**Background**

Moulding shops still take many parts and runners off the mould by hand. Their runs are short, so a fixed robot rarely pays. They need a small six-axis arm in a guarded cell that rolls from one moulding machine to the next. We would build 40 cells a year, at a middle price. We are a machine integrator with our own machining, sawing, sheet-metal, welding and assembly. Foundries, forges, moulders, printers, and drive and control makers supply the rest.

**Goals**

- Carry 6 kg at the tool flange, gripper included, with its centre up to 80 mm from the flange's face and from its axis.
- Bring the flange 320 mm past the docking face, 1.5 m above the floor, facing along the docked side.
- Clear one shot every 10 s: a moulding up to 0.5 kg and 110 mm across, and a runner up to 75 mm across.
- Deliver the two separately at the front, at least 1.1 m above the floor and 200 mm beyond the cell's table.

**Constraints**

- The machine's flat docking face has four M12 threads, 240 mm apart, in rows 813 and 925 mm above the floor. Below 700 mm its bed stands out 150 mm towards the cell.
- Parked, the cell with its cables takes at most 1.1 m along the docking direction and 1.3 m front to back. It weighs at most 320 kg.
- The machine closes the docked side and the plant's fence the front. The cell closes the other two sides to ISO 13857, with an interlocked door. Its guards bear a 200 N push.
- Supply: 230 V, 1,500 W for the arm's controller; shop air at 0.6 MPa.
- Indoor use; the arm is protected to IP40.
- Tool face to ISO 9409-1-31.5-4-M5, machine signals to Euromap 67, robot safety to ISO 10218.

## Design

**1. Loads at full stretch**

The links are 270 mm (upper arm) and 295 mm (forearm, set 90 mm above J3), with J2 75 mm ahead of J1. From J3 to the wrist centre is √(295² + 90²) = 308 mm, so the wrist centre reaches 75 + 270 + 308 = 653 mm from J1.

The payload's centre can lie √(160² + 80²) = 179 mm from the wrist centre. Holding torques with 6 kg, using estimated link masses, are:

| Axis | Needed, N m | Rated / peak, N m | Motor | Strain-wave gear |
|---|---|---|---|---|
| J1 | no gravity load | 76 / 178 | 400 W | size 32, 80:1 |
| J2 | 45 payload + 40 links | 87 / 204 | 400 W | size 25, 100:1 |
| J3 | 29 + 10 | 48 / 107 | 200 W | size 20, 100:1 |
| J4 | 10.5 | 19 / 44 | 100 W | size 17, 50:1 |
| J5 | 10.5 | 16 / 37 | 100 W | size 17, 100:1 |
| J6 | 4.7 | 5.9 / 18 | 50 W | size 17, 50:1 |

J2 has about 2 N m to spare. That governs where the motors go.

J1 carries about 101 N m of tilt at rest. A hard stop of J2 raises this to an estimated 365, against 580 for the gear's crossed-roller bearing. J1 turns at 375°/s, so its gear input runs at 375 / 6 × 80 = 5,000 rpm and must be ordered for that speed.

**2. A riser puts J2 level with the mould**

The arm stands on a 230 mm riser and a 20 mm plate, so J2 is 1,475 mm above the floor. The flange then reaches 370 mm past the docking face at 1.5 m. Without the riser J2 sits 255 mm below that height, and the reach falls to 311 mm, short of 320.

**3. Forked joints, with the heavy motors low**

- **Upper arm between two cheeks.** With a one-sided arm, J2's gear bearing alone takes J1's peak torque of 178 N m as a tilting moment. A ball bearing in the opposite side, 157 mm away, turns this into a pair of 178 / 0.157 = 1,130 N forces. J3 and J5 are forked too.
- **J3 motor near J2.** At the elbow its 1.1 kg would sit 204 mm further out and add 2.2 N m, which uses up J2's margin. It sits in the upper arm and drives J3 by belt.
- **J2 motor in the arm's barrel.** It goes in with its wave generator already on the shaft. The generator passes a 62 mm bore, and a separate ring then centres the motor.

**4. Wiring through the joints**

An outside harness would catch on the mould. J1 and J4 have hollow gears with guide tubes; J2, J3 and J5 have hollow trunnions. Each loom has a free length that limits its twist: 170° over 400 mm in J1 is 425°/m, and the tightest run with hoses, 166° over 335 mm in J3, is 496°/m. The 4 mm hoses should bear about 500°/m, which is to be tested. No hose passes inside J5; two loop over the wrist to a rotary air joint.

**5. Stops that keep the full turn**

J1 turns ±170°. A fixed 14 mm tooth against a 14 mm pin would leave 341° in all, with no room for a buffer. The pin therefore meets a dog that slides in a groove between two long polyurethane buffers. J2 lands on pads. J3 has a steel lug in a groove with a buffer, and a pad for the folded-back end. J4 to J6 have software limits only.

**6. A table that reaches over the machine's bed**

- Legs under the docked edge would hit the bed. They stand within 572 mm, and the 825 mm top overhangs them by 253 mm.
- The docking plate takes two M12 bolts above the top and two below the rail. Levelling feet set its height.
- The controller lies on a shelf between the legs. Beside the cell, its 415 mm would bring the width to at least 1.25 m.
- Each of the four castors bears 250 kg, so any two carry the cell.
- The frame is 50 × 4 mm square tube under a 12 mm top.
- The riser's top is milled flat after welding, because an uneven seat would twist the base and J1's gear seat.

**7. Guards, hand and chutes**

Guards are 30 × 2 mm tube with 5 mm polycarbonate screwed to every tube that it covers. A spring-locked switch holds the door until the arm has stopped.

Bare tubes would leave 115 mm open under the low rails and 105 mm beside the rear left post, and such slots need 850 mm to the hazard. Sheets of 3 mm steel, welded in, close both. Two 20 mm slots remain for the air hose and the sensor cable, and one just under 20 mm above the corner's sheet for the guard cables. These need 120 mm. The shoulder turns 210 mm above the first two, and the controller's position monitoring keeps the rest of the arm at least 120 mm from all three.

The hand has two 16 mm cups and a runner gripper. At 0.8 bar the cups pull 2 × 201 mm² × 0.08 MPa = 32 N. With friction of 0.5 that holds 16 N on an upright face, against 4.9 N for the moulding at rest. The arm's acceleration and the tilt from a moulding's centre off the cups have still to be added.

Two PTFE-coated chutes slope at 16°. They end 240 mm beyond the table and 1,237 mm above the floor.

**8. Making 40 a year**

- **Arm links, wrist housing and shoulder covers:** sand-cast A356, then milled. Patterns pay at this volume and dies do not. The shapes have 1.2° draft, 2 mm of stock and mostly 3 mm core radii.
- **Base:** sand-cast iron, for a stiffer gear seat.
- **Other arm covers:** sintered PA12, which needs no tool.
- **Hubs, trunnions and shafts:** turned C45; hubs and trunnions get pilot and bearing seat in one chucking.
- **Stop dog and lug:** milled 42CrMo4.
- **Plates, lids and brackets:** laser-cut and, where needed, folded.
- **Table and guards:** sawn S235 tube, welded and then painted; rivet nuts follow.
- **Bought:** motors, gears, bearings, belts, valves, controller, cabinet, pendant, door lock and castors.

**9. Assembly and service**

1. Weld the table and riser; mill and drill the riser's top; paint.
2. Fit castors, feet, riser and docking plate.
3. Build J1 in the base, then add the shoulder with its motor and belt.
4. Set the upper arm between the cheeks; add the J2 gear, motor, bearing and trunnion.
5. Fit the J3 motor, then the elbow with its J4 drive.
6. Add forearm, valves and the bench-built wrist.
7. Join the four looms and close the covers. Each belt is tensioned earlier, when it goes on, by sliding its motor.
8. Add hand, guards, chutes and controls. Level, test the stops, store the axis zeros and set the controller's limits for J4 and for the arm's space.

Plug pairs under three covers let one loom be changed alone. The backup battery sits behind a hatch in the base.

**10. Check against the brief**

- **6 kg payload:** not shown yet. Rated torque covers the other axes, but J2 needs 85 of its 87 N m, and 40 of that rests on estimated link masses. Weigh the links first; if they are heavier, they must be lightened or J2 needs a stronger motor and gear.
- **Reach:** met, 370 mm against 320.
- **10 s cycle:** to be tested; the planned moves add up to 7.4 s.
- **Moulding and runner size:** met, with 125 and 82 mm clear between the chutes' walls and screws for 110 and 75 mm. Grip and sliding are to be tested.
- **Delivery:** met, 1,237 mm high (at least 1,100) and 240 mm out (at least 200).
- **Docking bolts and bed:** met; the holes lie 240 mm apart, 813 and 925 mm up, and the nearest cable hangs about 170 mm from the docking face, where the bed takes 150.
- **Parked size:** met, about 0.95 by 1.13 m, within 1.1 by 1.3 m.
- **Mass:** met by estimate, 276 kg of 320.
- **ISO 13857:** missed. The sheets leave no slot wider than 20 mm, but the 1,805 mm guards can be reached over: at that height a high-risk hazard level with J2 must lie 800 mm away, and the arm can reach the guards. Guards and door must be taller before release; the height has to be worked out from the arm's highest permitted point, and the added mass must stay within the 44 kg to spare.
- **200 N push:** missed by the sum. The free end post alone would see 200 × 910 / 1,900 = 96 MPa, against 235, but the 5 mm strip under its foot is far weaker in twist: 3 × 200 × 910 / (42 × 5²) = 520 MPa, against about 136 in shear. The door's latch post, free at the front, has a strip only 30 mm wide, which makes 728 MPa. Before release both posts need a wider, thicker foot plate, worked out for the taller guard and then push-tested.
- **Supply:** met by the 1,500 W controller; a regulator sets the air to 0.5 MPa.
- **IP40:** to be tested.
- **Tool face:** met, with four M5 threads on a 31.5 mm circle, a 40 mm spigot, a 20 mm bore and a 5 mm pin.
- **Euromap 67:** the socket is fitted; the signals are to be tested.
- **ISO 10218:** to be assessed. The arm can reach its guards, so the controller's safety-rated position monitoring is set to hold it off.
- **Price:** not costed; castings, bought parts and our own hours have to be priced before release.

Accepted trade-offs:

- The fitted hand lifts far less than 6 kg; heavier work needs another hand.
- J3's groove buffer is renewed after a full-speed overrun.
- With J3 folded back beyond −111°, the controller holds J4 within 3° of 0° or 180°.

The model doesn't have the needed changes yet: it still shows the low guards and door and the thin strips under the two posts.

design.py (build123d, millimetres) builds the pieces and their assembly, and ends with product, the parts list, where each made piece names the folder of its shop programs. Its other words: bodies: what moves as one, the first standing still; joins: how the copies of a body hold; joints: a tree, each at 0 in the pose drawn; stops: copies that meet at the end of a range; couples: gears, screws, belts and cables; order: each copy with the way it comes from, and how far; show: about six seconds of the product at work; yearly: how many are made in a year; spec: the ratings, loads, sizes and flows of such a product; drives: what moves each axis; tools: tool points with their payload; harnesses: wires and cables with their ends, holds and runs, cut to length; tolerances: datums, sizes and fits that matter, by piece. Part 1 of 6:

FILE: design.py
"""Six-axis arm on a castered, guarded table that docks to a moulding machine.

Each link is built about its own joint: x across, -y forward, z up.
"""
from collections import Counter
from contextlib import contextmanager
from functools import cache
from math import acos, atan2, ceil, cos, degrees, hypot, pi, radians, sin, tan
from typing import NamedTuple

from build123d import *


# ---------------------------------------------------------------- kinds of size

WAYS = {"+X": (1, 0, 0), "-X": (-1, 0, 0), "+Y": (0, 1, 0), "-Y": (0, -1, 0), "+Z": (0, 0, 1), "-Z": (0, 0, -1)}
PITCH = {3: 0.5, 4: 0.7, 5: 0.8, 6: 1, 8: 1.25, 10: 1.5, 12: 1.75, 16: 2}  # ISO 261, coarse
CLEAR = {3: 3.4, 4: 4.5, 5: 5.5, 6: 6.6, 8: 9, 10: 11}  # ISO 273, medium
SINK = 2.24  # head of an ISO 10642 screw, in diameters
WASHER = {3: (9, 3.2, 1), 4: (12, 4.3, 1.6), 5: (15, 5.3, 2), 10: (20, 10.5, 2)}  # DIN 7349, and ISO 7089 for M10: outside, bore, thickness
LOCK_WASHER = (8, 4.3, 0.5)  # DIN 6798
RIVET_NUT = {4: (6, 3, 9), 8: (11, 5, 15)}  # hole, start of the thread, length as set
LEAD_IN, PILOT_PLAY, BORE_PLAY, RUNNING_PLAY, END_FLOAT = 0.5, 0.05, 0.03, 0.1, 0.5
SEAT_TIGHT, JOURNAL_TIGHT = 0.02, 0.01  # pressed seats N7, input shafts k5; half of it on miniature bearings
SLIP = 0.02  # only one ring of a bearing is pressed; the other has this play
MARK = (2, 1.5)  # zero marks: two dimples across each joint line up, and so tell the encoder which turn it is on
DRAFT, STOCK, CORE_R, RIB, COVER_WALL = 1.2, 2, 3, 6, 2


def spot(axis, level, point):
    """The place at that level along an axis; point holds the other two coordinates in their order."""
    place = list(point)
    place.insert("XYZ".index(axis[-1]), level)
    return Vector(*place)


def facing(side, level, point=(0, 0)):
    """A frame on a face, with z pointing out of it."""
    return Plane(spot(side, level, point), x_dir=WAYS["+Y" if side[1] == "X" else "+X"], z_dir=WAYS[side]).location


def polar(radius, angle, centre=(0, 0)):
    return centre[0] + radius * cos(radians(angle)), centre[1] + radius * sin(radians(angle))


def bolt_circle(pcd, count, start=0, centre=(0, 0)):
    return [polar(pcd / 2, start + 360 * k / count, centre) for k in range(count)]


def grid(us, vs):
    return [(u, v) for u in us for v in vs]


def both(size, middle=0):
    return middle - size, middle + size


class Holes(NamedTuple):
    """Like holes in one face. kind: drill, ream, sink (countersunk for a screw of size d), tap (blind), thread (through),
    bore (a fit with a lead-in), nut (for a rivet nut of size d), pocket (milled, flat floor), back (faced from behind, through a bore)
    or mark (a drilled dimple)."""
    side: str
    level: float
    points: list
    kind: str
    d: float
    depth: float
    fine: float = 0
    lean: float = 0  # the face is turned about x by this angle

    @property
    def pitch(self):
        return self.fine or PITCH[self.d]

    def places(self, lift=0):
        return [Rot(self.lean, 0, 0) * facing(self.side, self.level, p) * Pos(0, 0, lift) for p in self.points]


def zero_mark(side, level, at):
    return Holes(side, level, [at], "mark", *MARK)


class Gear(NamedTuple):
    """A hat-type strain-wave unit: z = 0 is the back of the hat, z = length the face of the circular spline."""
    size: int
    outer: float
    outer_pcd: float
    outer_holes: int
    inner: float
    inner_pcd: float
    inner_holes: int
    length: float
    ring: float
    cup: float
    cam: float
    pilot: float
    screw: int
    grams: int

    def outer_circle(self, centre=(0, 0)):
        return bolt_circle(self.outer_pcd, self.outer_holes, 90, centre)

    def inner_circle(self, centre=(0, 0), turn=0):
        return bolt_circle(self.inner_pcd, self.inner_holes, 90 + turn, centre)


class Motor(NamedTuple):
    """An AC servomotor: z = 0 is the flange face, and the shaft points to +z."""
    watts: int
    frame: float
    corners: float
    pilot: float
    pcd: float
    screw: int
    flange: float
    case: float
    brake: float
    shaft: float
    reach: float
    grams: int


class Bearing(NamedTuple):
    name: str
    bore: float
    outer: float
    width: float

    @property
    def seat(self):
        return self.outer - SEAT_TIGHT / (1 if self.bore > 10 else 2)

    @property
    def journal(self):
        return self.bore + JOURNAL_TIGHT / (1 if self.bore > 10 else 2)


class Guide(NamedTuple):
    """The tube that keeps the harness off a hollow input shaft: z = 0 is the shoulder that lies on the casting."""
    outside: float
    bore: float
    pilot: float
    pilot_span: tuple
    flange: float
    flange_span: tuple
    length: float


class Belt(NamedTuple):
    name: str
    pitch: float
    width: float
    pulley: float
    motor_teeth: int
    input_teeth: int


class Circular(NamedTuple):
    """A circular connector: z = 0 is the back of the socket's flange. The angled plug's cable leaves at the height axis, tail out along x."""
    shell: float
    nut: float
    gland: float
    axis: float
    tail: float


class Tube(NamedTuple):
    """A square tube from 0 along its axis. mitres: whether start and end are cut at 45 degrees, short on the inward side."""
    axis: str
    section: tuple
    length: float
    holes: list = []
    mitres: tuple = (False, False)
    inward: str = "-Z"


# ---------------------------------------------------------------- the arm's axes

J2_FORWARD, J2_HEIGHT, UPPER_ARM, ELBOW_OFFSET, FOREARM, WRIST = 75, 335, 270, 90, 295, 80
CENTRE, J2, J3, J4 = (0, 0), (-J2_FORWARD, J2_HEIGHT), (0, UPPER_ARM), (0, ELBOW_OFFSET)
# the arm's own ranges; in the cell the controller's safety-rated space limit (ISO 10218-1, 5.12.3) keeps arm and hand off guards and table
# folded back beyond J3 -111 the forearm lies between the upper arm's cheeks, and the controller holds J4 within 3 of 0 or 180
RANGE = {"J1": (-170, 170), "J2": (-100, 135), "J3": (-119, 166), "J4": (-190, 190), "J5": (-120, 120), "J6": (-360, 360)}
SPEED = {"J1": 375, "J2": 300, "J3": 375, "J4": 410, "J5": 410, "J6": 660}
POSE = {"J1": -6, "J2": -27, "J3": 124, "J4": 0, "J5": 83, "J6": 0}
J3_LEVEL = 90  # J3 with the forearm square to the upper arm
OVERTRAVEL = 0.5  # from each software limit to its buffer; J4 to J6 have software limits only

# ---------------------------------------------------------------- drives

GEAR_32 = Gear(32, 142, 132, 12, 110, 100, 16, 42, 23, 82, 13, 86, 5, 2970)  # its ring bears a tilting moment of 580 N m; a stop asks 365
GEAR_25 = Gear(25, 110, 102, 12, 85, 77, 16, 34, 22, 62, 10, 66, 4, 1440)
GEAR_20 = Gear(20, 90, 84, 12, 70, 62, 16, 29, 18, 50, 9, 54, 3, 810)
GEAR_17 = Gear(17, 80, 74, 12, 60, 54, 12, 26, 18, 43, 8, 46, 3, 630)
GEAR_17_FLAT = Gear(17, 80, 74, 12, 60, 54, 12, 18.5, 12, 43, 6, 46, 3, 420)
GEAR = {"J1": GEAR_32, "J2": GEAR_25, "J3": GEAR_20, "J4": GEAR_17, "J5": GEAR_17_FLAT}
GEAR_RATIO = {"J1": 80, "J2": 100, "J3": 100, "J4": 50, "J5": 100, "J6": 50}
GEAR_RECESS, CAM_SUNK, HUB_SPIGOT, HUB_LIP, O_RING_CORD = 2, 2.5, 1.5, 1, 1.5
CAM_BORE = {"J1": 34, "J2": 11, "J3": 9, "J4": 24, "J5": 8, "J6": 6}
CAM_SHOULDER, CAM_SCREW = {"J2": 9.5, "J6": 11}, {"J2": (5, 12), "J6": (3, 8)}  # an end screw draws the cam on to a step of the motor's shaft
J6_GEAR_SIZE, J6_GEAR_GRAMS = 17, 460  # a flat cup unit, good for 11 N m rated and 23 peak
J6_GEAR_D, J6_GEAR_PCD, J6_GEAR_LENGTH, J6_SCREW_SEAT, J6_CUP, J6_CUP_FLOOR, J6_CAM = 62, 56, 26, 24, 43, 17, 7
J6_OUTPUT_D, J6_OUTPUT_PCD, J6_DOWEL_PCD, J6_OUTPUT_PILOT, J6_OUTPUT_PROUD = 46, 13, 31, 22, 2
MOTOR = {  # built to order for the arm, with thin plate brakes and shafts cut to length
    "J1": Motor(400, 60, 80, 50, 70, 4, 6, 66, 0, 14, 19, 1200),
    "J2": Motor(400, 60, 80, 50, 70, 4, 6, 66, 15, 14, 19, 1550),
    "J3": Motor(200, 54, 68, 36, 60, 4, 7, 45, 15, 8, 18, 1100),
    "J4": Motor(100, 40, 53, 30, 46, 3, 5, 48, 15, 8, 15, 620),
    "J5": Motor(100, 40, 53, 30, 46, 3, 5, 48, 15, 8, 10.6, 620),
    "J6": Motor(50, 38, 50, 30, 45, 3, 5, 34, 15, 8, 17.5, 390),
}
ENCODER_D, SIDE_SOCKETS = {"J1": 48, "J2": 48, "J3": 48, "J4": 34, "J5": 38, "J6": 34}, ("J1", "J2", "J3", "J5")
ENCODER_LENGTH, SOCKET_FLAT, MOTOR_SPIGOT, FLAT = 18, 14, 2.5, 0.8
BELT = {"J1": Belt("300-5M-10", 5, 10, 13, 32, 32), "J3": Belt("480-3GT-6", 3, 6, 8, 24, 24),
        "J4": Belt("177-3GT-6", 3, 6, 8, 25, 40), "J5": Belt("276-2GT-6", 2, 6, 7.6, 40, 32)}
INPUT_BEARING = {"J1": Bearing("6807-2RS C3", 35, 47, 7), "J3": Bearing("6000-2RS C3", 10, 26, 8),
                 "J4": Bearing("6805-2RS C3", 25, 37, 7), "J5": Bearing("698-2RS C3", 8, 19, 6)}
# a hollow input shaft runs in a pair of bearings; a solid one in one at its pulley, and one at its tail beyond the cam
TAIL_BEARING, TAIL_AT, TAIL_WAY, TAIL_BOSS = Bearing("686-2RS C3", 6, 13, 5), {"J3": -5, "J5": 0.5}, 10, 20
SUPPORT_BEARING = {"J2": Bearing("6814-2RS", 70, 90, 10), "J3": Bearing("6809-2RS", 45, 58, 7), "J5": Bearing("6706-2RS", 30, 37, 4)}
HUB = {"J1": (14, 5, 114), "J3": (6, 3.5, 72), "J5": (4, 2.5, 64)}  # wall that it clamps, flange thickness, flange diameter
SHAFT_BORE = {"J1": 29, "J3": 0, "J4": 20, "J5": 0}
PULLEY_BOSS = {"J1": 2, "J3": 1.5, "J4": 4, "J5": 1.5}  # from the input bearing to the pulley
MOTOR_AT = {"J1": (0, 70), "J3": (2, 66), "J4": (-10, 52), "J5": (100, -20)}
PLATE_T = {"J1": 4, "J4": 3, "J5": 2.5}
PLATE_SCREWS = {"J1": grid(both(42), (52, 75)), "J4": [(28, 66), (-31, 83)], "J5": [(128, -20), (90, 8)]}
BELT_TAKE_UP = 1.5  # each way, in the motor plates' slots
GUIDE = {"J1": Guide(28, 25, 44, (-8, 0), 52, (0, 20.5), 77), "J4": Guide(19, 17, 40, (0, 4), 60, (-3, 0), 64)}
V_RING = {"J1": ("V-28A", 4, 6), "J4": ("V-18A", 3, 4.5)}  # on each guide, with its lip on the cam's face: section and fitted width
V_RING_STRETCH = 0.8
CLIP_WALL, CLIP_WIDTH, CLIP_TAB = 0.8, 9, 4.5
POWER_PLUG = {joint: "Micro-Fit 2x3" if motor.brake else "Micro-Fit 2x2" for joint, motor in MOTOR.items()}  # 600 V
ENCODER_NETS = {joint: ("+5V", "GND", f"{joint}_SD_A", f"{joint}_SD_B", "VBAT", "SHIELD") for joint in MOTOR}
FEEDBACK_NETS = ("+5V", "GND", *(net for nets in ENCODER_NETS.values() for net in nets[2:4]), "SHIELD")
ENCODER_HEADERS = {"arm encoders": ("J1", ("J1", "J2", "J3")), "wrist encoders": ("J3", ("J4", "J5", "J6"))}  # on the board, and the axes on each
ENCODER_PLUG, USER_PLUG, VALVE_PLUG = "JST GH 6", "JST PHD 2x5", "JST PHD 2x4"
SOCKET = {"Micro-Fit 2x2": (7.3, 7.3, 6), "Micro-Fit 2x3": (10.3, 7.3, 6),
          "JST GH 6": (9.2, 4.6, 3), "JST PHD 2x5": (12.2, 5.4, 4.5), "JST PHD 2x4": (10.2, 5.4, 4.5)}

# ---------------------------------------------------------------- base

FOOT, FOOT_R, FOOT_T, FOOT_HOLE = 200, 20, 14, 12
FOOT_BOLTS, FOOT_DOWELS = grid(both(80), both(80)), grid(both(92), [-66])
BASE_HEIGHT, BASE_WALL, BASE_REAR, BASE_SIDE = 78, 7, 140, 99
BASE_HALF_PLAN = [(54, -87, 12), (80, -80, -12), (87, -54, 12), (87, 54, 12), (80, 80, -12), (54, 132, 12)]
WELL_D, WELL_FLOOR, J1_SEAT, BASE_DECK, BASE_CEILING = 184, 69, 46, 38, 59
BASE_SKIRT, GEAR_WALL = 14, 5  # the side walls, and the wall round the gear
# A pin in the shoulder meets a dog that slides between two long buffers, in a groove round the gear and under a keeper ring.
# An overrun at full speed with 6 kg, 143 J, crushes a buffer by 40 with 9 kN at most
J1_STOP_R, J1_STOP_ANGLE, J1_STOP_PIN = 84, -45, (14, 40)
J1_GROOVE_R, J1_GROOVE_WIDTH, J1_GROOVE_DEPTH, J1_GROOVE_ARC = 80, 22, 21, 92  # the arc is to each side of the dog
J1_DOG_RADII, J1_DOG_ARC, J1_DOG_HEIGHT, J1_TOOTH = (71.3, 90.7), 18, 20.7, (14, 31)  # tooth: width, and height from the groove's floor
J1_BUFFER, J1_KEEPER = (16, 20), (152, 116, 4)  # width and height; outside, bore and thickness
J1_GROOVE_FLOOR = WELL_FLOOR - J1_GROOVE_DEPTH
CONNECTOR_PLATE, CONNECTOR_WINDOW, CONNECTOR_Z = (110, 68, 3), (90, 52), 40
HATCH, HATCH_WINDOW, HATCH_Z = (106, 52, 2), (86, 38), 41
MAIN_SOCKET, MAIN_SOCKET_D, MAIN_SOCKET_FLANGE, MAIN_SOCKET_SCREWS, MAIN_INSERT_D = (23, 0), 41, 46, 19, 35  # MIL-DTL-38999, insert 25-61
CIRCULAR = {"Cable plug": Circular(MAIN_SOCKET_D, 48, 26, 34, 48), "Pendant plug": Circular(30, 38, 23, 32, 42)}
USER_SOCKET_AT, AIR_INLETS = (-14, 11), [(-34, -14), (-14, -14)]
USER_THREAD, AIR_THREAD, FINE_PITCH, RING_LUG = 15, 12, 1, 0.8
BOARD, BOARD_HOLES, BOARD_SPACER = (80, 34, 1.6), [(-35.5, 12.5), (35.5, 12.5), (-35.5, -12.5), (35.5, -12.5)], 4
CELL_AT, CELL_RIVETS = (0, 7), [(-23.2, 6), (23.2, -6)]  # Keystone 2460 holder for an AA cell
BASE_HOLES = {
    "bolt faces": Holes("+Z", FOOT_T + 1, FOOT_BOLTS, "pocket", 21, 1),
    "bolts": Holes("-Z", 0, FOOT_BOLTS, "drill", FOOT_HOLE, FOOT_T + 1),
    "dowels": Holes("-Z", 0, FOOT_DOWELS, "ream", 6, 9),
    "well": Holes("+Z", BASE_HEIGHT, [CENTRE], "pocket", WELL_D, BASE_HEIGHT - WELL_FLOOR),
    "gear seat": Holes("+Z", WELL_FLOOR, [CENTRE], "bore", GEAR_32.outer, WELL_FLOOR - J1_SEAT),
    "guide seat": Holes("+Z", J1_SEAT, [CENTRE], "bore", GUIDE["J1"].pilot, J1_SEAT - BASE_DECK + 1),
    "gear screws": Holes("+Z", J1_SEAT, GEAR_32.outer_circle(), "thread", GEAR_32.screw, J1_SEAT - BASE_DECK),
    "mark": zero_mark("-Y", -97.4, (0, BASE_HEIGHT - 4)),
    "clip": Holes("-Z", BASE_DECK - 4, [(-13, 37)], "tap", 4, 8),
    "earth": Holes("-Z", BASE_DECK - 4, [(26, 28)], "tap", 4, 8),
    "connector plate": Holes("+Y", BASE_REAR, grid(both(50), both(29, CONNECTOR_Z)), "tap", 4, 9),
    "hatch": Holes("-X", -BASE_SIDE, grid(both(48), [HATCH_Z]), "tap", 4, 8),
}

# ---------------------------------------------------------------- shoulder

SHOULDER_BOTTOM, J1_OUTPUT = BASE_HEIGHT + 2, J1_SEAT + GEAR_32.length
SHOULDER_FRONT, SHOULDER_SIDE, SHOULDER_WALL, BARREL_R = -100, 90, 11, 76
SHOULDER_REAR = {0: 125, 25: 124, 50: 121, 72: 113, SHOULDER_SIDE: 99}  # y of the back, by x
SHOULDER_COVER_ROWS = [(0, 0, 99), (5.5, 0.8, 93), (10.5, 3.2, 85), (14.5, 7.4, 76), (17, 13, 68)]  # height, inset, y of the back
SHOULDER_COVER_INSET, SHOULDER_COVER_WALL = 1, 4
SHOULDER_DOME, SHOULDER_DOME_SIZE = [(5, 240, 47), (*J2, 69)], (28, 24)  # discs; height and edge
SHOULDER_GAP, SHOULDER_CHEEK, SHOULDER_DECK, DECK_CHAMFER = 73, 80, 242, 14
SHOULDER_FLOOR, SHOULDER_RIB_X, J1_PLATE_SEAT, J2_SEAT, J2_BOSS = 100, 55, 123, 81, 86
# the floor carries the arm's tilting moment: the gear lies in a recess with a round corner, and the hub on a raised pad
J1_RECESS, J1_RECESS_R, J1_PAD, J1_PAD_TOP = 117, 3, 118, J1_OUTPUT + HUB["J1"][0]
DECK_WINDOW, DECK_LID, DECK_Y = (96, 136), (118, 148, 1.5), 20
NAME_PAD, NAME_PAD_Z = (88, 24, 1.5), 205
# at each end of J2's travel the upper arm lands on a buffer that lies on a bevel of the deck
DECK_REAR, DECK_REAR_SLOPE, J2_BUFFER, J2_BUFFER_DOWN = DECK_Y + DECK_LID[1] / 2, 13.5, (120, 18, 8), 13
J1_PIN_FOOT, J1_PIN_BOSS = WELL_FLOOR + 1.5, 32
BELT_RELIEF, BELT_RELIEF_AT = (36, 3), polar(69, 75, J2)  # inside the cheek, where the J3 belt goes over its motor's pulley
SHOULDER_COVER_SCREWS = [(-86, 96), (80, 96), (-86, 212), (80, 232), polar(64.5, 125, J2)]
SHOULDER_COVER_HOLES = {
    "wells": Holes("+X", SHOULDER_SIDE + 24, SHOULDER_COVER_SCREWS, "pocket", 8, 20),
    "screws": Holes("+X", SHOULDER_SIDE + 4, SHOULDER_COVER_SCREWS, "drill", CLEAR[4], 4),
}
SHOULDER_HOLES = {
    "gear recess": Holes("-Z", SHOULDER_BOTTOM, [CENTRE], "pocket", J1_RECESS - 2 * J1_RECESS_R, J1_OUTPUT - SHOULDER_BOTTOM),
    "hub bore": Holes("-Z", J1_OUTPUT, [CENTRE], "bore", GEAR_32.pilot, HUB["J1"][0] + STOCK + 1),
    "hub face": Holes("-Z", J1_PAD_TOP, [CENTRE], "back", J1_PAD + 2, STOCK + 1),
    "hub screws": Holes("-Z", J1_OUTPUT, GEAR_32.inner_circle(), "drill", CLEAR[GEAR_32.screw], HUB["J1"][0]),
    "stop": Holes("-Z", SHOULDER_BOTTOM, [polar(-J1_STOP_R, J1_STOP_ANGLE)], "ream", J1_STOP_PIN[0], J1_PIN_FOOT + J1_STOP_PIN[1] + 1 - SHOULDER_BOTTOM),
    "motor plate": Holes("+Z", J1_PLATE_SEAT, PLATE_SCREWS["J1"], "tap", 4, 10),
    "lid": Holes("+Z", SHOULDER_DECK, grid(both(54), both(50, DECK_Y)), "thread", 3, SHOULDER_WALL),
    "gear seat": Holes("+X", J2_BOSS, [J2], "bore", GEAR_25.outer, J2_BOSS - J2_SEAT),
    "gear way": Holes("+X", J2_SEAT, [J2], "pocket", SUPPORT_BEARING["J2"].outer + 4, 9),  # the boring bar passes it
    "gear screws": Holes("+X", J2_SEAT, GEAR_25.outer_circle(J2), "thread", 4, J2_SEAT - SHOULDER_GAP),
    "key way": Holes("+X", SHOULDER_SIDE, [polar(63.6, 88, J2)], "pocket", 9, SHOULDER_SIDE - SHOULDER_GAP + 0.5),  # to a J3 motor screw
    "right cover": Holes("+X", SHOULDER_SIDE, SHOULDER_COVER_SCREWS, "tap", 4, 10),
    "trunnion face": Holes("-X", -J2_SEAT - STOCK, [J2], "pocket", GEAR_25.outer + 2, STOCK),
    "trunnion bore": Holes("-X", -J2_SEAT, [J2], "bore", SUPPORT_BEARING["J2"].outer + 2, 9),  # motor and bearing go in through it
    "trunnion": Holes("-X", -J2_SEAT, bolt_circle(GEAR_25.outer_pcd, 6, 0, J2), "thread", 4, J2_SEAT - SHOULDER_GAP),
    "left cover": Holes("-X", -SHOULDER_SIDE, SHOULDER_COVER_SCREWS, "tap", 4, 10),
    "clip": Holes("-X", -SHOULDER_CHEEK, [(-10, 262)], "thread", 4, SHOULDER_CHEEK - SHOULDER_GAP),
    "rib clip": Holes("-X", -SHOULDER_RIB_X - RIB / 2, [(-61, 138)], "thread", 4, RIB),
    "plug": Holes("-Y", SHOULDER_FRONT + 1.2, [(62, 90)], "tap", 6, 12),  # a thread for the shipping bracket
    "J1 mark": zero_mark("-Y", SHOULDER_FRONT, (0, SHOULDER_BOTTOM + 4)),
    "J2 mark": zero_mark("-Y", 1.6 - J2_FORWARD - BARREL_R, (SHOULDER_GAP + 4, J2_HEIGHT)),
}

# ---------------------------------------------------------------- upper arm

ARM_SIDE, ARM_RIM, ARM_GAP, ARM_PAD, ARM_WALL, ARM_SEAT = 71, 60, 49.5, 49, 6, 55
ARM_PROFILE = [(*CENTRE, BARREL_R), (88, 80, -40), (*J3, 56), (-88, 80, -40)]
ARM_DOME, ARM_DOME_SIZE, ARM_COVER_R = [(0, 212, 33), (*J3, 51)], (32, 22), 9
ARM_STEP, ARM_FLOOR = {1: 45, -1: 54}, {1: 56, -1: 53.5}  # belt side and cable side
ROOT_LEAN = -RANGE["J3"][0] - J3_LEVEL  # the fork's root lies along the forearm that is folded back
ROOT, ROOT_WINDOW, ROOT_LID = 87.5, -60, (96, 78, 1.5)  # the window opens from there to the rear wall
ROOT_R, LID_SEAT_FRONT, LID_RELIEF = 12, -26, 3  # the cheeks blend into the root ahead of the lid and along the rear wall
J3_BUFFER, J3_BUFFER_AT = (64, 18, 5), -73  # on the root, where the folded elbow lands
J2_OUTPUT = J2_SEAT + GEAR_25.ring - GEAR_25.length
J2_MOTOR_FACE, J3_TRUNNION_FACE, J3_TRUNNION_D, J3_TRUNNION_PCD = 62, 58, 63, 56
J2_MOTOR_RING = (62, 6)  # it centres the motor in a bore that the wave generator passes
# A steel lug on the cheek runs in a groove of the elbow. Folded forward it meets a buffer, with 18 kN at most after an overrun
# at full speed with 6 kg, 36 J, after which the buffer is renewed; folded back, the elbow lands on the root before the groove ends
J3_STOP_R, J3_STOP_ANGLE, J3_STOP_ARC, J3_STOP_PLATE, J3_LUG, STOP_GROOVE, GROOVE_DEPTH = 39.5, 135, 31, (15, 8), 14, 15, 11
J3_GROOVE_BUFFER, J3_BUFFER_HORNS, J3_GROOVE_SPARE = (14, 12, 26), 5, 2  # width, thickness and length; two angles
J3_LUG_LANDS = J3_STOP_ANGLE + J3_LEVEL - RANGE["J3"][1] - OVERTRAVEL
J3_GROOVE = (J3_LUG_LANDS - degrees(J3_GROOVE_BUFFER[2] / J3_STOP_R), J3_STOP_ANGLE + J3_LEVEL - RANGE["J3"][0] + J3_GROOVE_SPARE)
J3_STOP_HOLES = Holes("-Z", -J3_STOP_PLATE[1], [polar(J3_STOP_R, a) for a in both(J3_STOP_ARC)], "sink", 5, J3_STOP_PLATE[1])
ARM_COVER_SCREWS = [(-40, 104), (40, 104), (-43, 178), (43, 178), (0, 317)]
J2_OUTPUT_SCREWS = [at for k, at in enumerate(GEAR_25.inner_circle(turn=-ROOT_LEAN)) if k % 4 != 2]  # none under the motor's corners
J3_MOTOR_SCREWS = bolt_circle(MOTOR["J3"].pcd, 4, 45 - ROOT_LEAN, MOTOR_AT["J3"])[:3]
ARM_HOLES = {
    "gear seat": Holes("+X", ARM_SIDE, [CENTRE], "bore", GEAR_25.inner, ARM_SIDE - J2_OUTPUT),
    "J2 motor bore": Holes("+X", J2_OUTPUT, [CENTRE], "bore", J2_MOTOR_RING[0], 10),
    "J2 motor face": Holes("+X", J2_MOTOR_FACE, [CENTRE], "back", 85, 3),
    "output screws": Holes("+X", J2_OUTPUT, J2_OUTPUT_SCREWS, "drill", CLEAR[4], 7),
    "J2 motor": Holes("+X", J2_OUTPUT, bolt_circle(MOTOR["J2"].pcd, 4, 45 - ROOT_LEAN), "thread", 4, 7),
    "hub face": Holes("+X", ARM_SEAT + STOCK, [J3], "pocket", HUB["J3"][2] + 2, STOCK),
    "hub bore": Holes("+X", ARM_SEAT, [J3], "bore", GEAR_20.pilot, 9),
    "J3 gear face": Holes("+X", ARM_PAD, [J3], "back", 76, 3),
    "hub screws": Holes("+X", ARM_SEAT, GEAR_20.inner_circle(J3), "drill", CLEAR[3], 6),
    "J3 motor way": Holes("+X", ARM_RIM, [MOTOR_AT["J3"]], "pocket", MOTOR["J3"].pilot + 2 * BELT_TAKE_UP, 14),
    "J3 motor face": Holes("+X", ARM_PAD, [MOTOR_AT["J3"]], "back", 67, 3),
    "J3 screw faces": Holes("+X", ARM_FLOOR[1], J3_MOTOR_SCREWS, "pocket", 16, 1),
    "J3 motor": Holes("+X", ARM_SEAT, J3_MOTOR_SCREWS, "drill", 4 + 2 * BELT_TAKE_UP, 6),
    "belt cover": Holes("+X", ARM_RIM, ARM_COVER_SCREWS, "tap", 3, 6.5),
    "bearing seat": Holes("-X", -ARM_SIDE, [CENTRE], "bore", SUPPORT_BEARING["J2"].seat, SUPPORT_BEARING["J2"].width),
    "motor way": Holes("-X", SUPPORT_BEARING["J2"].width - ARM_SIDE, [CENTRE], "pocket", 86, 5),
    "trunnion face": Holes("-X", -ARM_RIM, [J3], "pocket", J3_TRUNNION_D + 1, ARM_RIM - J3_TRUNNION_FACE),
    "trunnion bore": Holes("-X", -J3_TRUNNION_FACE, [J3], "bore", 49, 10),
    "trunnion": Holes("-X", -J3_TRUNNION_FACE, bolt_circle(J3_TRUNNION_PCD, 4, 0, J3), "thread", 3, J3_TRUNNION_FACE - ARM_GAP),
    "J3 stop lug": Holes("-X", -ARM_RIM, [polar(J3_STOP_R, J3_STOP_ANGLE, J3)], "ream", J3_LUG, ARM_RIM - ARM_GAP + 1),
    "J3 stop": Holes("-X", -ARM_RIM, [polar(J3_STOP_R, a, J3) for a in both(J3_STOP_ARC, J3_STOP_ANGLE)], "thread", J3_STOP_HOLES.d, ARM_RIM - ARM_GAP),
    "cable cover": Holes("-X", -ARM_RIM, ARM_COVER_SCREWS, "tap", 3, 6.5),
    "lid": Holes("+Z", ROOT, grid(both(43), [-69]), "thread", 3, ARM_WALL, lean=-ROOT_LEAN),
    "clip": Holes("-X", -ARM_FLOOR[-1], [(11, 140)], "thread", 4, ARM_FLOOR[-1] - ARM_GAP),
    "J2 mark": zero_mark("-Y", 1.4 - BARREL_R, (ARM_SIDE - 4, 0)),
    "J3 mark": zero_mark("+Z", UPPER_ARM + 54.9, (ARM_GAP + 3, 0)),
}

# ---------------------------------------------------------------- elbow

ELBOW_SIDE, ELBOW_R, ELBOW_WALL, ELBOW_FRONT, ELBOW_SEAM = 47, 12, 7, -107, 60
J3_LUG_LENGTH = ARM_RIM - ELBOW_SIDE + GROOVE_DEPTH - END_FLOAT
BUFFER_BOSS, BUFFER_BOSS_AT = (30, 8), polar(J3_STOP_R, J3_GROOVE[0] + 3)  # it backs the groove's floor under the buffer
ELBOW_PROFILE = [(*CENTRE, 55), (85, 77, 30), (16, 82, 61), (-130, 127, 16), (-130, 53, 16), (-98, 22, -15)]
J3_SEAT, J4_OUTPUT = ARM_PAD - GEAR_20.length, -110
J4_SEAT, BULKHEAD, J4_PLATE_SEAT = J4_OUTPUT + GEAR_17.length, -68, -54
TAIL_SCREWS = [(-37, 104), (37, 104), (-37, 22), (37, 22)]
ELBOW_TOP, ELBOW_CAP, ELBOW_CAP_Y, ELBOW_CAP_SEAT = 143, (62, 22, 1.5), 8, 142
ELBOW_CLIPS, ELBOW_CLIP_SEAT, ELBOW_CLIP_BOSS = grid(both(33), [98]), 35, 13  # one for each of the two looms that meet here
ELBOW_HOLES = {
    "J3 gear seat": Holes("+X", ELBOW_SIDE, [CENTRE], "bore", GEAR_20.outer, ELBOW_SIDE - J3_SEAT),
    "J3 gear screws": Holes("+X", J3_SEAT, GEAR_20.outer_circle(), "thread", 3, 8),
    "tail seat": Holes("+X", J3_SEAT, [CENTRE], "bore", TAIL_BEARING.seat, TAIL_BEARING.width),
    "tail way": Holes("+X", J3_SEAT + TAIL_AT["J3"], [CENTRE], "ream", TAIL_WAY, 4),  # the datum for the seat opposite
    "bearing seat": Holes("-X", -ELBOW_SIDE, [CENTRE], "bore", SUPPORT_BEARING["J3"].seat, SUPPORT_BEARING["J3"].width),
    "cable way": Holes("-X", SUPPORT_BEARING["J3"].width - ELBOW_SIDE, [CENTRE], "pocket", 54, 8),
    "J4 gear seat": Holes("-Y", ELBOW_FRONT, [J4], "bore", GEAR_17.outer, J4_SEAT - ELBOW_FRONT),
    "J4 bearing seat": Holes("-Y", J4_SEAT, [J4], "bore", INPUT_BEARING["J4"].outer + SLIP, 2 * INPUT_BEARING["J4"].width),
    "J4 shaft way": Holes("-Y", J4_SEAT + 2 * INPUT_BEARING["J4"].width, [J4], "pocket", 34, 3),
    "J4 gear screws": Holes("-Y", J4_SEAT, GEAR_17.outer_circle(J4), "tap", 3, 8),
    "motor plate": Holes("+Y", J4_PLATE_SEAT, PLATE_SCREWS["J4"], "tap", 4, 9),
    "tail cover": Holes("+Y", ELBOW_SEAM, TAIL_SCREWS, "tap", 3, 6.5),
    "clips": Holes("+Y", ELBOW_CLIP_SEAT, ELBOW_CLIPS, "tap", 4, 8),
    "key way": Holes("+Z", ELBOW_TOP, [(0, -62)], "thread", 6, ELBOW_WALL + 0.2),  # over the J4 pulley's set screw
    "cap": Holes("+Z", ELBOW_CAP_SEAT, grid(both(19), [ELBOW_CAP_Y]), "thread", 3, ELBOW_WALL - 0.5),
    "J3 mark": zero_mark("+X", ELBOW_SIDE, (0, 60)),
    "J4 mark": zero_mark("+Z", ELBOW_TOP, (0, ELBOW_FRONT + 4)),
}

# ---------------------------------------------------------------- forearm, about the wrist centre

FOREARM_REAR, FOREARM_NECK, NECK_SIDE, FOREARM_R, FOREARM_WALL = FOREARM - 108, 155, 46, 22, 5
FOREARM_PROFILE = [(*CENTRE, 49), (225, -28, 25), (225, 28, 25)]
FOREARM_SIDE, FOREARM_RIM = {1: 51, -1: 59}, {1: 39, -1: 46}  # cable side and belt side
FOREARM_COVER_WALL = {1: COVER_WALL, -1: 1.5}
FOREARM_COVER = [(*CENTRE, 46), (133, -28.5, 20), (133, 28.5, 20)]
FOREARM_BLISTER, BLISTER_R, BLISTER_PROUD, BLISTER_SIZE = ((80, 134), (-3, 33)), 13, 6, (10, 9)  # along and up; height and edge
FORK_GAP, FORK_DEPTH, J5_OUTPUT, FORK_LID = 34.5, 70, -42, (66, 84, 1.5)
FOREARM_COVER_SCREWS = [(-40, 0), (58, 41), (58, -41), (141, 37), (141, -37)]
MANIFOLD_TOP, MANIFOLD_Y, VALVE_PITCH, FOREARM_PAD = 44, 96, 10.5, 49.5
VALVE_ROWS = [MANIFOLD_Y + k * VALVE_PITCH for k in (-1, 0, 1)]
FOREARM_CLIP, FOREARM_CLIP_SEAT, CLIP_POST = (140, -5), -37, (7, 30, 6)  # its post: across flats, height, stud
FOREARM_HOLES = {
    "gear seat": Holes("+Y", FOREARM_REAR, [CENTRE], "bore", GEAR_17.inner, 2),
    "guide seat": Holes("+Y", FOREARM + J4_OUTPUT, [CENTRE], "bore", GUIDE["J4"].pilot, 9),
    "screw face": Holes("+Y", FOREARM + J4_OUTPUT - 6, [CENTRE], "back", 62, 3),
    "output screws": Holes("+Y", FOREARM + J4_OUTPUT, GEAR_17.inner_circle(), "drill", CLEAR[3], 6),
    "hub bore": Holes("-X", -FOREARM_RIM[-1], [CENTRE], "bore", GEAR["J5"].pilot, 7),
    "J5 gear face": Holes("-X", J5_OUTPUT, [CENTRE], "back", GEAR["J5"].inner + 6, 3),
    "hub screws": Holes("-X", -FOREARM_RIM[-1], GEAR["J5"].inner_circle(), "drill", CLEAR[3], 4),
    "motor plate": Holes("-X", -FOREARM_RIM[-1], PLATE_SCREWS["J5"], "thread", 4, 6.5),
    "belt cover": Holes("-X", -FOREARM_RIM[-1], FOREARM_COVER_SCREWS, "tap", 3, 5),
    "trunnion bore": Holes("+X", FOREARM_RIM[1], [CENTRE], "bore", 32, 6),
    "trunnion": Holes("+X", FOREARM_RIM[1], bolt_circle(42, 4, 45), "thread", 3, FOREARM_RIM[1] - FORK_GAP),
    "cable cover": Holes("+X", FOREARM_RIM[1], FOREARM_COVER_SCREWS, "tap", 3, 6),
    "wrist clip": Holes("+X", FOREARM_RIM[1], [(67, -8)], "thread", 4, FOREARM_RIM[1] - FORK_GAP),
    "clip": Holes("+X", FOREARM_CLIP_SEAT, [FOREARM_CLIP], "thread", 4, FOREARM_CLIP_SEAT + FOREARM_RIM[-1]),
    "lid": Holes("-Y", FORK_DEPTH, grid([0], both(37)), "thread", 3, FOREARM_WALL),
    "user socket": Holes("+Z", FOREARM_PAD, [(-22, 122)], "thread", USER_THREAD, 6, FINE_PITCH),
    "air outlet": Holes("+Z", FOREARM_PAD, [(-24, 96)], "thread", AIR_THREAD, 6, FINE_PITCH),
    "valve outlets": Holes("+Z", FOREARM_PAD, grid((1, 13), VALVE_ROWS), "drill", 8.5, 6),
    "manifold": Holes("+Z", FOREARM_PAD, grid((-9, 23), [MANIFOLD_Y]), "drill", CLEAR[3], 6),
    "plugs": Holes("+Z", 51.9, grid(both(19), [FOREARM_REAR - 15]), "thread", 6, 7.5),  # two spare threads for a cable bracket
    "J4 mark": zero_mark("+Z", 52.3, (0, FOREARM_REAR - 4)),
    "J5 mark": zero_mark("+Z", 48.2, (-FORK_GAP - 3, 0)),
}
CLIP_POST_HOLE = Holes("+Z", CLIP_POST[1], [CENTRE], "tap", 4, 8)
OUTLET_FIELD = (-3, 107, 62, 56)  # x, y, width and length of the flat under the user outlets
# from its flange to the bearing, flange thickness, flange diameter, bore
TRUNNION = {"J2": (J2_SEAT - ARM_SIDE, 4, GEAR_25.outer, 62), "J3": (J3_TRUNNION_FACE - ELBOW_SIDE, 3, J3_TRUNNION_D, 39), "J5": (6.5, 3, 52, 26)}
TRUNNION_SEAT = {"J2": SHOULDER_HOLES, "J3": ARM_HOLES, "J5": FOREARM_HOLES}

# ---------------------------------------------------------------- wrist, flange and hand

WRIST_SIDE, WRIST_R, WRIST_NOSE, WRIST_SEAM, WRIST_DRUM = 32.5, 8, -62, 46, (86, 40)
WRIST_PROFILE = [(-76, -25, 12), (44, -25, 16), (44, 25, 16), (-76, 25, 12)]
WRIST_POCKET, WRIST_POCKET_R = (3.75, 46.5, 45), 8.5  # x of its middle, width, height; it leaves a wall of 4 under the J5 gear
NOSE_SLOT = (22, 17)  # width and depth: the J6 seat is open at both sides, where its wall would be too thin to cast
FLANGE_D, FLANGE_T, FLANGE_BORE, FLANGE_BORE_DEPTH, FLANGE_PCD = 40, 10, 20, 6, 31.5  # ISO 9409-1-31.5-4-M5
# The spigot centres the flange; two diamond pins, relieved toward the axis and away from it, clock it and carry J6's torque
FLANGE_DOWEL, DIAMOND_WIDTH, DIAMOND_LAND = (4, 10), 3.2, 1
DOWEL_OVER, DOWEL_SEAT_UNDER, DOWEL_PLAY = 0.01, 0.02, 0.02  # m6 in P7 in the flange, sliding in the gear
DOWEL_POSITION = 0.03  # zone of each pin's hole, from the spigot
J5_SEAT, J5_GEAR_TURN = J5_OUTPUT + GEAR["J5"].length, 15
J5_TAIL_FACE = J5_SEAT - TAIL_AT["J5"] - TAIL_BEARING.width
J6_SEAT = -WRIST + FLANGE_T + J6_OUTPUT_PROUD + J6_GEAR_LENGTH
J6_MOTOR_FACE = J6_SEAT + 10
WRIST_CAP_SCREWS = grid([0], both(29))
J5_GEAR_SCREWS = [(y, z) for y, z in bolt_circle(GEAR["J5"].outer_pcd, GEAR["J5"].outer_holes, J5_GEAR_TURN) if abs(z) > WRIST_POCKET[2] / 2]
J6_GEAR_HOLES = bolt_circle(J6_GEAR_PCD, 10, 90)
WRIST_HOLES = {
    "J5 gear seat": Holes("-X", -WRIST_DRUM[1], [CENTRE], "bore", GEAR["J5"].outer, WRIST_DRUM[1] + J5_SEAT),
    "J5 gear screws": Holes("-X", J5_SEAT, J5_GEAR_SCREWS, "tap", 3, 9),
    "bearing seat": Holes("+X", WRIST_SIDE, [CENTRE], "bore", SUPPORT_BEARING["J5"].seat, SUPPORT_BEARING["J5"].width),
    "cable way": Holes("+X", WRIST_SIDE - SUPPORT_BEARING["J5"].width, [CENTRE], "pocket", 34, 4),
    "J6 gear seat": Holes("-Y", WRIST_NOSE, [CENTRE], "bore", J6_GEAR_D, J6_SEAT - WRIST_NOSE),
    "motor bore": Holes("-Y", J6_SEAT, [CENTRE], "bore", MOTOR["J6"].pilot, 13),
    "J6 gear screws": Holes("-Y", J6_SEAT, [(x, z) for x, z in J6_GEAR_HOLES if x > J5_SEAT], "tap", 3, 7),  # none beside the J5 gear
    "swivel": Holes("-Y", WRIST_NOSE, grid([23.5], both(27)), "tap", 3, 7.5),
    "motor": Holes("+Y", J6_MOTOR_FACE, bolt_circle(MOTOR["J6"].pcd, 4, 45), "tap", 3, 6),
    "cap": Holes("+Y", WRIST_SEAM, WRIST_CAP_SCREWS, "tap", 3, 6.5),
    "J5 mark": zero_mark("+Z", 42.6, (J5_SEAT + 3, 0)),
    "J6 mark": zero_mark("+Z", 37.6, (0, WRIST_NOSE + 4)),  # the flange's pin lines up with it
}
WRIST_TAIL_HOLES = {
    "tail seat": Holes("-X", J5_TAIL_FACE, [CENTRE], "bore", TAIL_BEARING.seat, TAIL_BEARING.width),
    "tail way": Holes("-X", J5_SEAT - TAIL_AT["J5"], [CENTRE], "ream", TAIL_WAY, 5),  # the datum for the seat opposite
}
FLANGE_HOLES = {
    "tool screws": Holes("+Z", 0, bolt_circle(FLANGE_PCD, 4, 45), "thread", 5, FLANGE_T),
    "tool pin": Holes("+Z", 0, [polar(FLANGE_PCD / 2, 90)], "ream", 5, 7),
    "dowels": Holes("+Z", 0, bolt_circle(J6_DOWEL_PCD, 2), "ream", FLANGE_DOWEL[0] - DOWEL_SEAT_UNDER, FLANGE_T + 1),
    "output screws": Holes("+Z", -FLANGE_BORE_DEPTH, bolt_circle(J6_OUTPUT_PCD, 5, 90), "sink", 3, 6),  # flush, to leave the bore free
}
HAND_T, HAND_RECESS, HAND_REACH, STEM_SPACING, STEM_THREAD = 10, 2, 190, 17, 10
HAND_OUTLINE = [(*CENTRE, 26), (26, 36, -14), (26, HAND_REACH - 28, -14), (STEM_SPACING + 1, HAND_REACH, 12),
                (-STEM_SPACING - 1, HAND_REACH, 12), (-26, HAND_REACH - 28, -14), (-26, 36, -14)]
HAND_HOLES = {
    "pilot": Holes("-Z", -HAND_RECESS, [CENTRE], "bore", FLANGE_D, HAND_RECESS),
    "screws": Holes("-Z", 0, FLANGE_HOLES["tool screws"].points, "drill", CLEAR[5], HAND_T - HAND_RECESS),
    "pin": Holes("-Z", 0, FLANGE_HOLES["tool pin"].points, "ream", 5, HAND_T - HAND_RECESS),
    "stems": Holes("-Z", -HAND_RECESS, grid(both(STEM_SPACING), [HAND_REACH]), "thread", STEM_THREAD, HAND_T, FINE_PITCH),
    "gripper": Holes("-Z", -HAND_RECESS, [(0, HAND_REACH - 50)], "drill", STEM_THREAD + 0.5, HAND_T),
}
GRIPPER_ABOVE, GRIPPER_SIDE, GRIPPER_NUT, JAW_PIVOT, JAW_WIDTH, JAW_OPEN = 24, 14, (16, 5), (3, 39), 8, 25  # sprue gripper
STEM_ABOVE, STEM_BELOW = 50, 50
SWIVEL_T, SWIVEL_D, SWIVEL_RING, SWIVEL_RING_SPAN, SWIVEL_COLLAR = 16, 46, 62, (-8, 5), 52  # rotary air joint under the flange
EJECTOR, EJECTOR_SCREWS = (26, 46, 48), grid([2], both(19))

# ---------------------------------------------------------------- table and riser

TABLE_W, TABLE_D, TABLE_H, TOP_T, STAND_W = 825, 695, 890, 12, 572
FRAME, GUARD = (50, 4, 6), (30, 2, 3)  # square tubes: side, wall, corner radius
LEG, BAR, VENT = FRAME[0], GUARD[0], 4
PAD, PAD_Z, PAD_OUT, CASTOR_AT, CASTOR_STEM = (145, 195, 20), 74, 5, (0, 80), 16
PAD_TOP, FRAME_Z, SHELF_T = PAD_Z + PAD[2], TABLE_H - TOP_T - LEG / 2, 5
SHELF_Z = PAD_TOP + LEG
LEG_X, LEG_Y = (LEG / 2, STAND_W - LEG / 2), (LEG / 2, TABLE_D - LEG / 2)
RISER_AT, RISER, RISER_H, RISER_FOOT, RISER_TOP = (554, 490), (250, 6, 12), 230, (340, 270, 12), (254, 254, 13)  # the top is milled flat after welding
RISER_BOLTS = grid(both(150), both(100))
ARM_SHIFT = (0, -16)  # J1 from the riser's middle
BASE_PLATE_T, BASE_PLATE_HALF = 20, [(91, -91, 22), (91, 91, 22), (86, 121, -8), (58, 128, 12)]
DOCK, DOCK_AT, DOCK_SCREWS = (340, 156, 12), (377, 876), (-130, 0, 130)
DOCK_BOLTS = grid(both(120), [z - DOCK_AT[1] for z in (TABLE_H + 35, FRAME_Z - LEG / 2 - 15)])  # M12, above the top and below the rail
DOCK_PIN = Holes("+Y", DOCK[1] / 2, [(12 - DOCK[0] / 2, DOCK[2] / 2)], "ream", 6, 18)
CONTROLLER, CONTROLLER_AT, CONTROLLER_FEET = (500, 415, 160), (275, 382), 13
ANGLE, ANGLE_X = (30, 40, 36, 2), 170  # width, foot, upright, thickness
ANGLE_FOOT_HOLE, ANGLE_WALL_HOLE = 28, 26
CABINET, CABINET_Z, CABINET_SCREW_Z = (STAND_W - 20, 130, 500), 300, (340, 760)
CABINET_SOCKETS, CABINET_GLANDS, MAINS_GLAND, GLAND = [(40, 740), (70, 740), (490, 740)], [(725, 325), (765, 345)], (200, 750), 20

MACHINE_CABLE_D, COIL_X, COIL_R, COIL_TURNS, COIL_PITCH = 17, 228, 145, 3, 20
SHELF_CLIPS = {**{f"turn {k}": (COIL_X + 18 * (-1) ** k, 648 - k * COIL_PITCH) for k in range(COIL_TURNS + 1)}, "shelf": (380, 612)}
TABLE_CLIP, LEG_CLIPS = (350, 624), {"leg top": 690, "leg foot": 350}
GROMMETS, GROMMET_HOLE = [(165, 480), (105, 140)], 60  # a cable's plug passes the bare hole

# ---------------------------------------------------------------- guards

STRIP_T, GUARD_TOP, LOW_RAIL_Z, MID_RAIL_Z = 5, 1805, 1025, 1408
GUARD_FOOT, TOP_RAIL_Z = TABLE_H + STRIP_T, GUARD_TOP - BAR / 2
BACK_Y, BACK_X, MULLION_X = 670, (BAR * 1.5, TABLE_W - BAR / 2), (230, 625)
SIDE_Y, DOOR_GAP, DOOR_MULLION_Y = (BAR / 2, 535), 4, 195
DOOR_Y = (SIDE_Y[0] + BAR / 2 + DOOR_GAP, SIDE_Y[1] - BAR / 2 - DOOR_GAP)
DOOR_Z = (LOW_RAIL_Z + BAR / 2 + DOOR_GAP, GUARD_TOP - BAR - DOOR_GAP)
SIDE_L = BACK_Y + BAR / 2
# each pane is screwed, through wide washers, to every tube that it covers
PANE_SCREW = (4, 16)
PANE_T, PANE_HOLE, PANE_EDGE, BACK_PANE_X, DOOR_PANE_Y = 5, 5.5, 12, (100, 318, 537, 755), (95, 270, 445)
PANE_Z, SHORT_RAIL_X = (1120, 1290, 1525, 1695), [(post + mullion) / 2 for post, mullion in zip(BACK_X, MULLION_X)]
HINGE_AT, HINGE_Z, HINGE_SCREWS = (-5, DOOR_Y[1] + DOOR_GAP / 2), (1200, 1620), both(15)
CATCH_Z, CATCH_SCREWS, HANDLE_Z = (1097, 1571), both(14), both(48, 1400)
LOCK, LOCK_Y, LOCK_BOLT, LOCK_STROKE, LOCK_GAP = (64, 20), 90, 8, 8, 2  # length and thickness; its bolt drops into a keeper on the door
SWITCH_Y, TOWER_Y, PENDANT_Z, HOLDER_SCREW_Z = both(20, LOCK_Y), both(22, 605), 1435, (40, 110)
PENDANT, PENDANT_X, HOLDER = (135, 45, 172), -10, (70, 130, 16, 2)  # holder: width, back, lip, thickness
PENDANT_HOOK, HOLDER_EAR = (-22, 8), 16  # the hook lies in a notch between two ears of the back
CHEEK_X, CHEEK_Y, CHEEK_HEIGHT = PENDANT[0] / 2 + 1 + HOLDER[3], (-18.5, -5.5), 40  # a cheek on each side of the pendant's foot
HANK_X, HANK_R, HANK_TURNS, HANK_PITCH, HANK_HOOK = 400, 80, 5, 10, (6, 72, 20)  # the pendant's spare lead hangs under the top
SIDE_STRIP_Y, BACK_STRIP_X = (70, 280, 480), (110, 330, 750)
# sheets close the gaps between the guards' tubes, but for cable slots of at most 20, for which ISO 13857 asks 120 to the hazard
INFILL_T, CABLE_SLOT, CABLE_SLOT_X = 3, (20, 920), (527, 489)  # slot: width, and height of its floor; for the air hose and the sensor cable
CORNER_INFILL = (36, 535, 18)  # x, front edge behind the hinge post's inner face, and gap under the top rail for the guard cables

# ---------------------------------------------------------------- chutes

POST_AT, POST_D, POST_WALL, POST_FOOT, POST_PCD = (283, 111), 60, 3, (104, 6), 84
CHUTE_SLOPE, CHUTE_Z, CHUTE_T, CHUTE_CORNER = 16, 1338, 1.5, 10  # the chutes are coated with PTFE, on which mouldings slide from 6 degrees
CHUTE_STUD = (5, 16)  # clinched flush into the floors
CHUTE_HEAD, CHUTE_SCREWS = ((-130, 95), both(100), 6), grid((-120, -11, 22, 85), both(85))  # x, y and thickness; studs beside the walls
# x from and to; then the left and the right wall, as (along the slope, height) from the lower end up
CHUTE = {"part": (-135, 4, [(-365, 85), (250, 85)], [(-365, 85), (-170, 32), (250, 22)]),
         "runner": (7, 100, [(-365, 88), (-130, 112), (130, 40)], [(-365, 85), (0, 52), (130, 22)])}
CHUTE_RAKE = 15  # the walls' lower ends lean back by this much
# outline in the chute's frame, as corners with their radii, and screws; the tall one has a tongue that runs on down the chute
DEFLECTOR = {"tall": ([(-317, 55, 3), (250, 55, 3), (282, 105, 3), (-140, 230, 3), (-172, 81, -3), (-300, 115, 3)], grid((-280, -120, 60, 220), [70])),
             "low": ([(-150, 55, 3), (100, 25, 3), (115, 88, 3), (-165, 170, 3)], [(-110, 64), (80, 40)])}
DEFLECTOR_T = 3


# ================================================================ features

def band(discs, inset=0):
    """A face bounded by arcs and their common tangents, anticlockwise round discs (u, v, r); a negative r is a hollow curve."""
    discs = [(u, v, r - inset) for u, v, r in discs]
    normals = [degrees(atan2(b[1] - a[1], b[0] - a[0]) - acos((a[2] - b[2]) / hypot(b[0] - a[0], b[1] - a[1])))
               for a, b in zip(discs, discs[1:] + discs[:1])]
    edges = []
    for k, (u, v, r) in enumerate(discs):
        enter, leave, ahead = normals[k - 1], normals[k], discs[(k + 1) % len(discs)]
        turn = (leave - enter) % 360 if r > 0 else -((enter - leave) % 360)
        edges.append(Edge.make_three_point_arc(*(polar(r, enter + turn * t, (u, v)) for t in (0, 0.5, 1))))
        edges.append(Edge.make_line(polar(r, leave, (u, v)), polar(ahead[2], leave, ahead[:2])))
    return Face(Wire(edges))


def side_view(discs, x=0, inset=0):
    return Plane.YZ.offset(x) * band(discs, inset)


def drafted(length):
    return length * tan(radians(DRAFT))


def corners(us, vs, r):
    """The four discs of a rectangle with round corners."""
    (u0, u1), (v0, v1) = sorted(us), sorted(vs)
    return [(u0 + r, v0 + r, r), (u1 - r, v0 + r, r), (u1 - r, v1 - r, r), (u0 + r, v1 - r, r)]


def across(axis, level):
    """The sketch plane square to an axis; its coordinates are the other two, in their order."""
    return {"X": Plane.YZ.offset(level), "Y": Plane.XZ.offset(-level), "Z": Plane.XY.offset(level)}[axis]


def prism(axis, span, face, mode=Mode.ADD):
    extrude(across(axis, min(span)) * face, max(span) - min(span), dir=WAYS["+" + axis], mode=mode)


def outline(*points):
    return Face(Wire.make_polygon(points))


def block(xs, ys, zs, mode=Mode.ADD):
    with Locations((min(xs), min(ys), min(zs))):
        Box(*(max(s) - min(s) for s in (xs, ys, zs)), align=Align.MIN, mode=mode)


def rod(axis, span, d, points=(CENTRE,), mode=Mode.ADD):
    with Locations(*(facing("+" + axis, sum(span) / 2, p) for p in points)):
        Cylinder(d / 2, max(span) - min(span), mode=mode)


def hexagon(span, flats, mode=Mode.ADD):
    prism("Z", span, outline(*bolt_circle(flats / cos(pi / 6), 6)), mode)


def turned(profile, mode=Mode.ADD):
    """Revolves a closed profile of (diameter, z) about z."""
    revolve(Plane.XZ * outline(*((d / 2, z) for d, z in profile)), Axis.Z, mode=mode)


def face_off(side, level):
    """Takes away all that stands beyond a face."""
    with Locations(facing(side, level)):
        Box(1200, 1200, 400, align=(Align.CENTER, Align.CENTER, Align.MIN), mode=Mode.SUBTRACT)


def drill(*sets):
    for holes in sets:
        d, depth = holes.d, holes.depth
        profile = [(d, 0), (d, -depth)]
        if holes.kind == "tap":
            profile += [(d - holes.pitch, -depth), (d - holes.pitch, -depth - 2 * holes.pitch)]
        elif holes.kind in ("bore", "nut"):
            d = RIVET_NUT[d][0] if holes.kind == "nut" else d
            profile = [(d + 2 * LEAD_IN, 0), (d, -LEAD_IN), (d, -depth)]
        elif holes.kind == "mark":
            profile = [(d, 1), (d, 0.3 * d - depth), (0.1, -depth)]
        elif holes.kind == "sink":
            profile = [(SINK * d, 0), (CLEAR[d], (CLEAR[d] - SINK * d) / 2), (CLEAR[d], -depth)]
        with BuildPart(mode=Mode.PRIVATE) as tool:
            turned([(0, profile[0][1]), *profile, (0, profile[-1][1])])
        with Locations(*holes.places()):
            add(tool.part, mode=Mode.SUBTRACT)


def slab(discs, sides, radius=0, inset=0):
    """A side profile drawn to both sides with draft, with its edges rounded."""
    with BuildPart() as body:
        for way, side in zip((-1, 1), sides):
            face = side_view(discs, 0, inset)
            extrude(face if way > 0 else -face, side - inset, taper=DRAFT)
        if radius:
            ends = body.faces().filter_by(Axis.X).sort_by(Axis.X)
            fillet(ends[0].edges() + ends[-1].edges(), radius - inset)
    return body.part


def dome(discs, x, size, wall=0):
    """A crowned cap on the plane at x, whose edge is a quarter ellipse; with wall, the room inside it."""
    height, edge = size
    with BuildPart() as cap:
        loft([side_view(discs, x + (height - wall) * sin(radians(a)), wall + (edge - wall) * (1 - cos(radians(a))))
              for a in (5, 25, 45, 65, 85)])
    return cap.part


def screw_wells(side, level, points, size, seat, skin):
    """Bosses inside a cover, each with a sunk seat for its screw's head."""
    way, well = sum(WAYS[side]), 1.5 * size + 2
    with BuildPart(mode=Mode.PRIVATE) as bosses:
        rod(side[1], (level, level + way * 70), well + 3, points)
        add(skin, mode=Mode.INTERSECT)
    add(bosses.part)
    rod(side[1], (level + way * seat, level + way * 70), well, points, Mode.SUBTRACT)
    rod(side[1], (level - way, level + way * 70), CLEAR[size], points, Mode.SUBTRACT)


def arc_slot(radius, angles, width):
    """A face with round ends along an arc about the origin."""
    with BuildSketch(mode=Mode.PRIVATE) as slot:
        SlotArc(Edge.make_three_point_arc(*(polar(radius, a) for a in (angles[0], sum(angles) / 2, angles[1]))), width)
    return slot.face()


def sector(radii, angles):
    """A part of a ring about the origin."""
    inner, outer = ([polar(r, a) for a in (angles[0], sum(angles) / 2, angles[1])] for r in radii)
    return Face(Wire([Edge.make_three_point_arc(*outer), Edge.make_line(outer[2], inner[2]),
                      Edge.make_three_point_arc(*inner[::-1]), Edge.make_line(inner[0], outer[0])]))


# ================================================================ castings and their covers
# Each casting is its skin (the pattern, with stock on the machined faces) less its room (the cores), then machined.

BASE_PLAN = BASE_HALF_PLAN + [(-u, v, r) for u, v, r in reversed(BASE_HALF_PLAN)]


@cache
def base_skin():
    with BuildPart() as skin:
        bottom = across("Z", -STOCK)
        extrude(bottom * band(corners(both(FOOT / 2), both(FOOT / 2), FOOT_R)), FOOT_T + 1 + STOCK, taper=DRAFT)
        extrude(bottom * band(BASE_PLAN), BASE_HEIGHT + 2 * STOCK, taper=DRAFT)
        extrude(bottom * band(corners((-BASE_SIDE - 3, -85), both(HATCH[0] / 2 + 3), 4)), 72, taper=DRAFT)  # pad under the hatch
    return skin.part
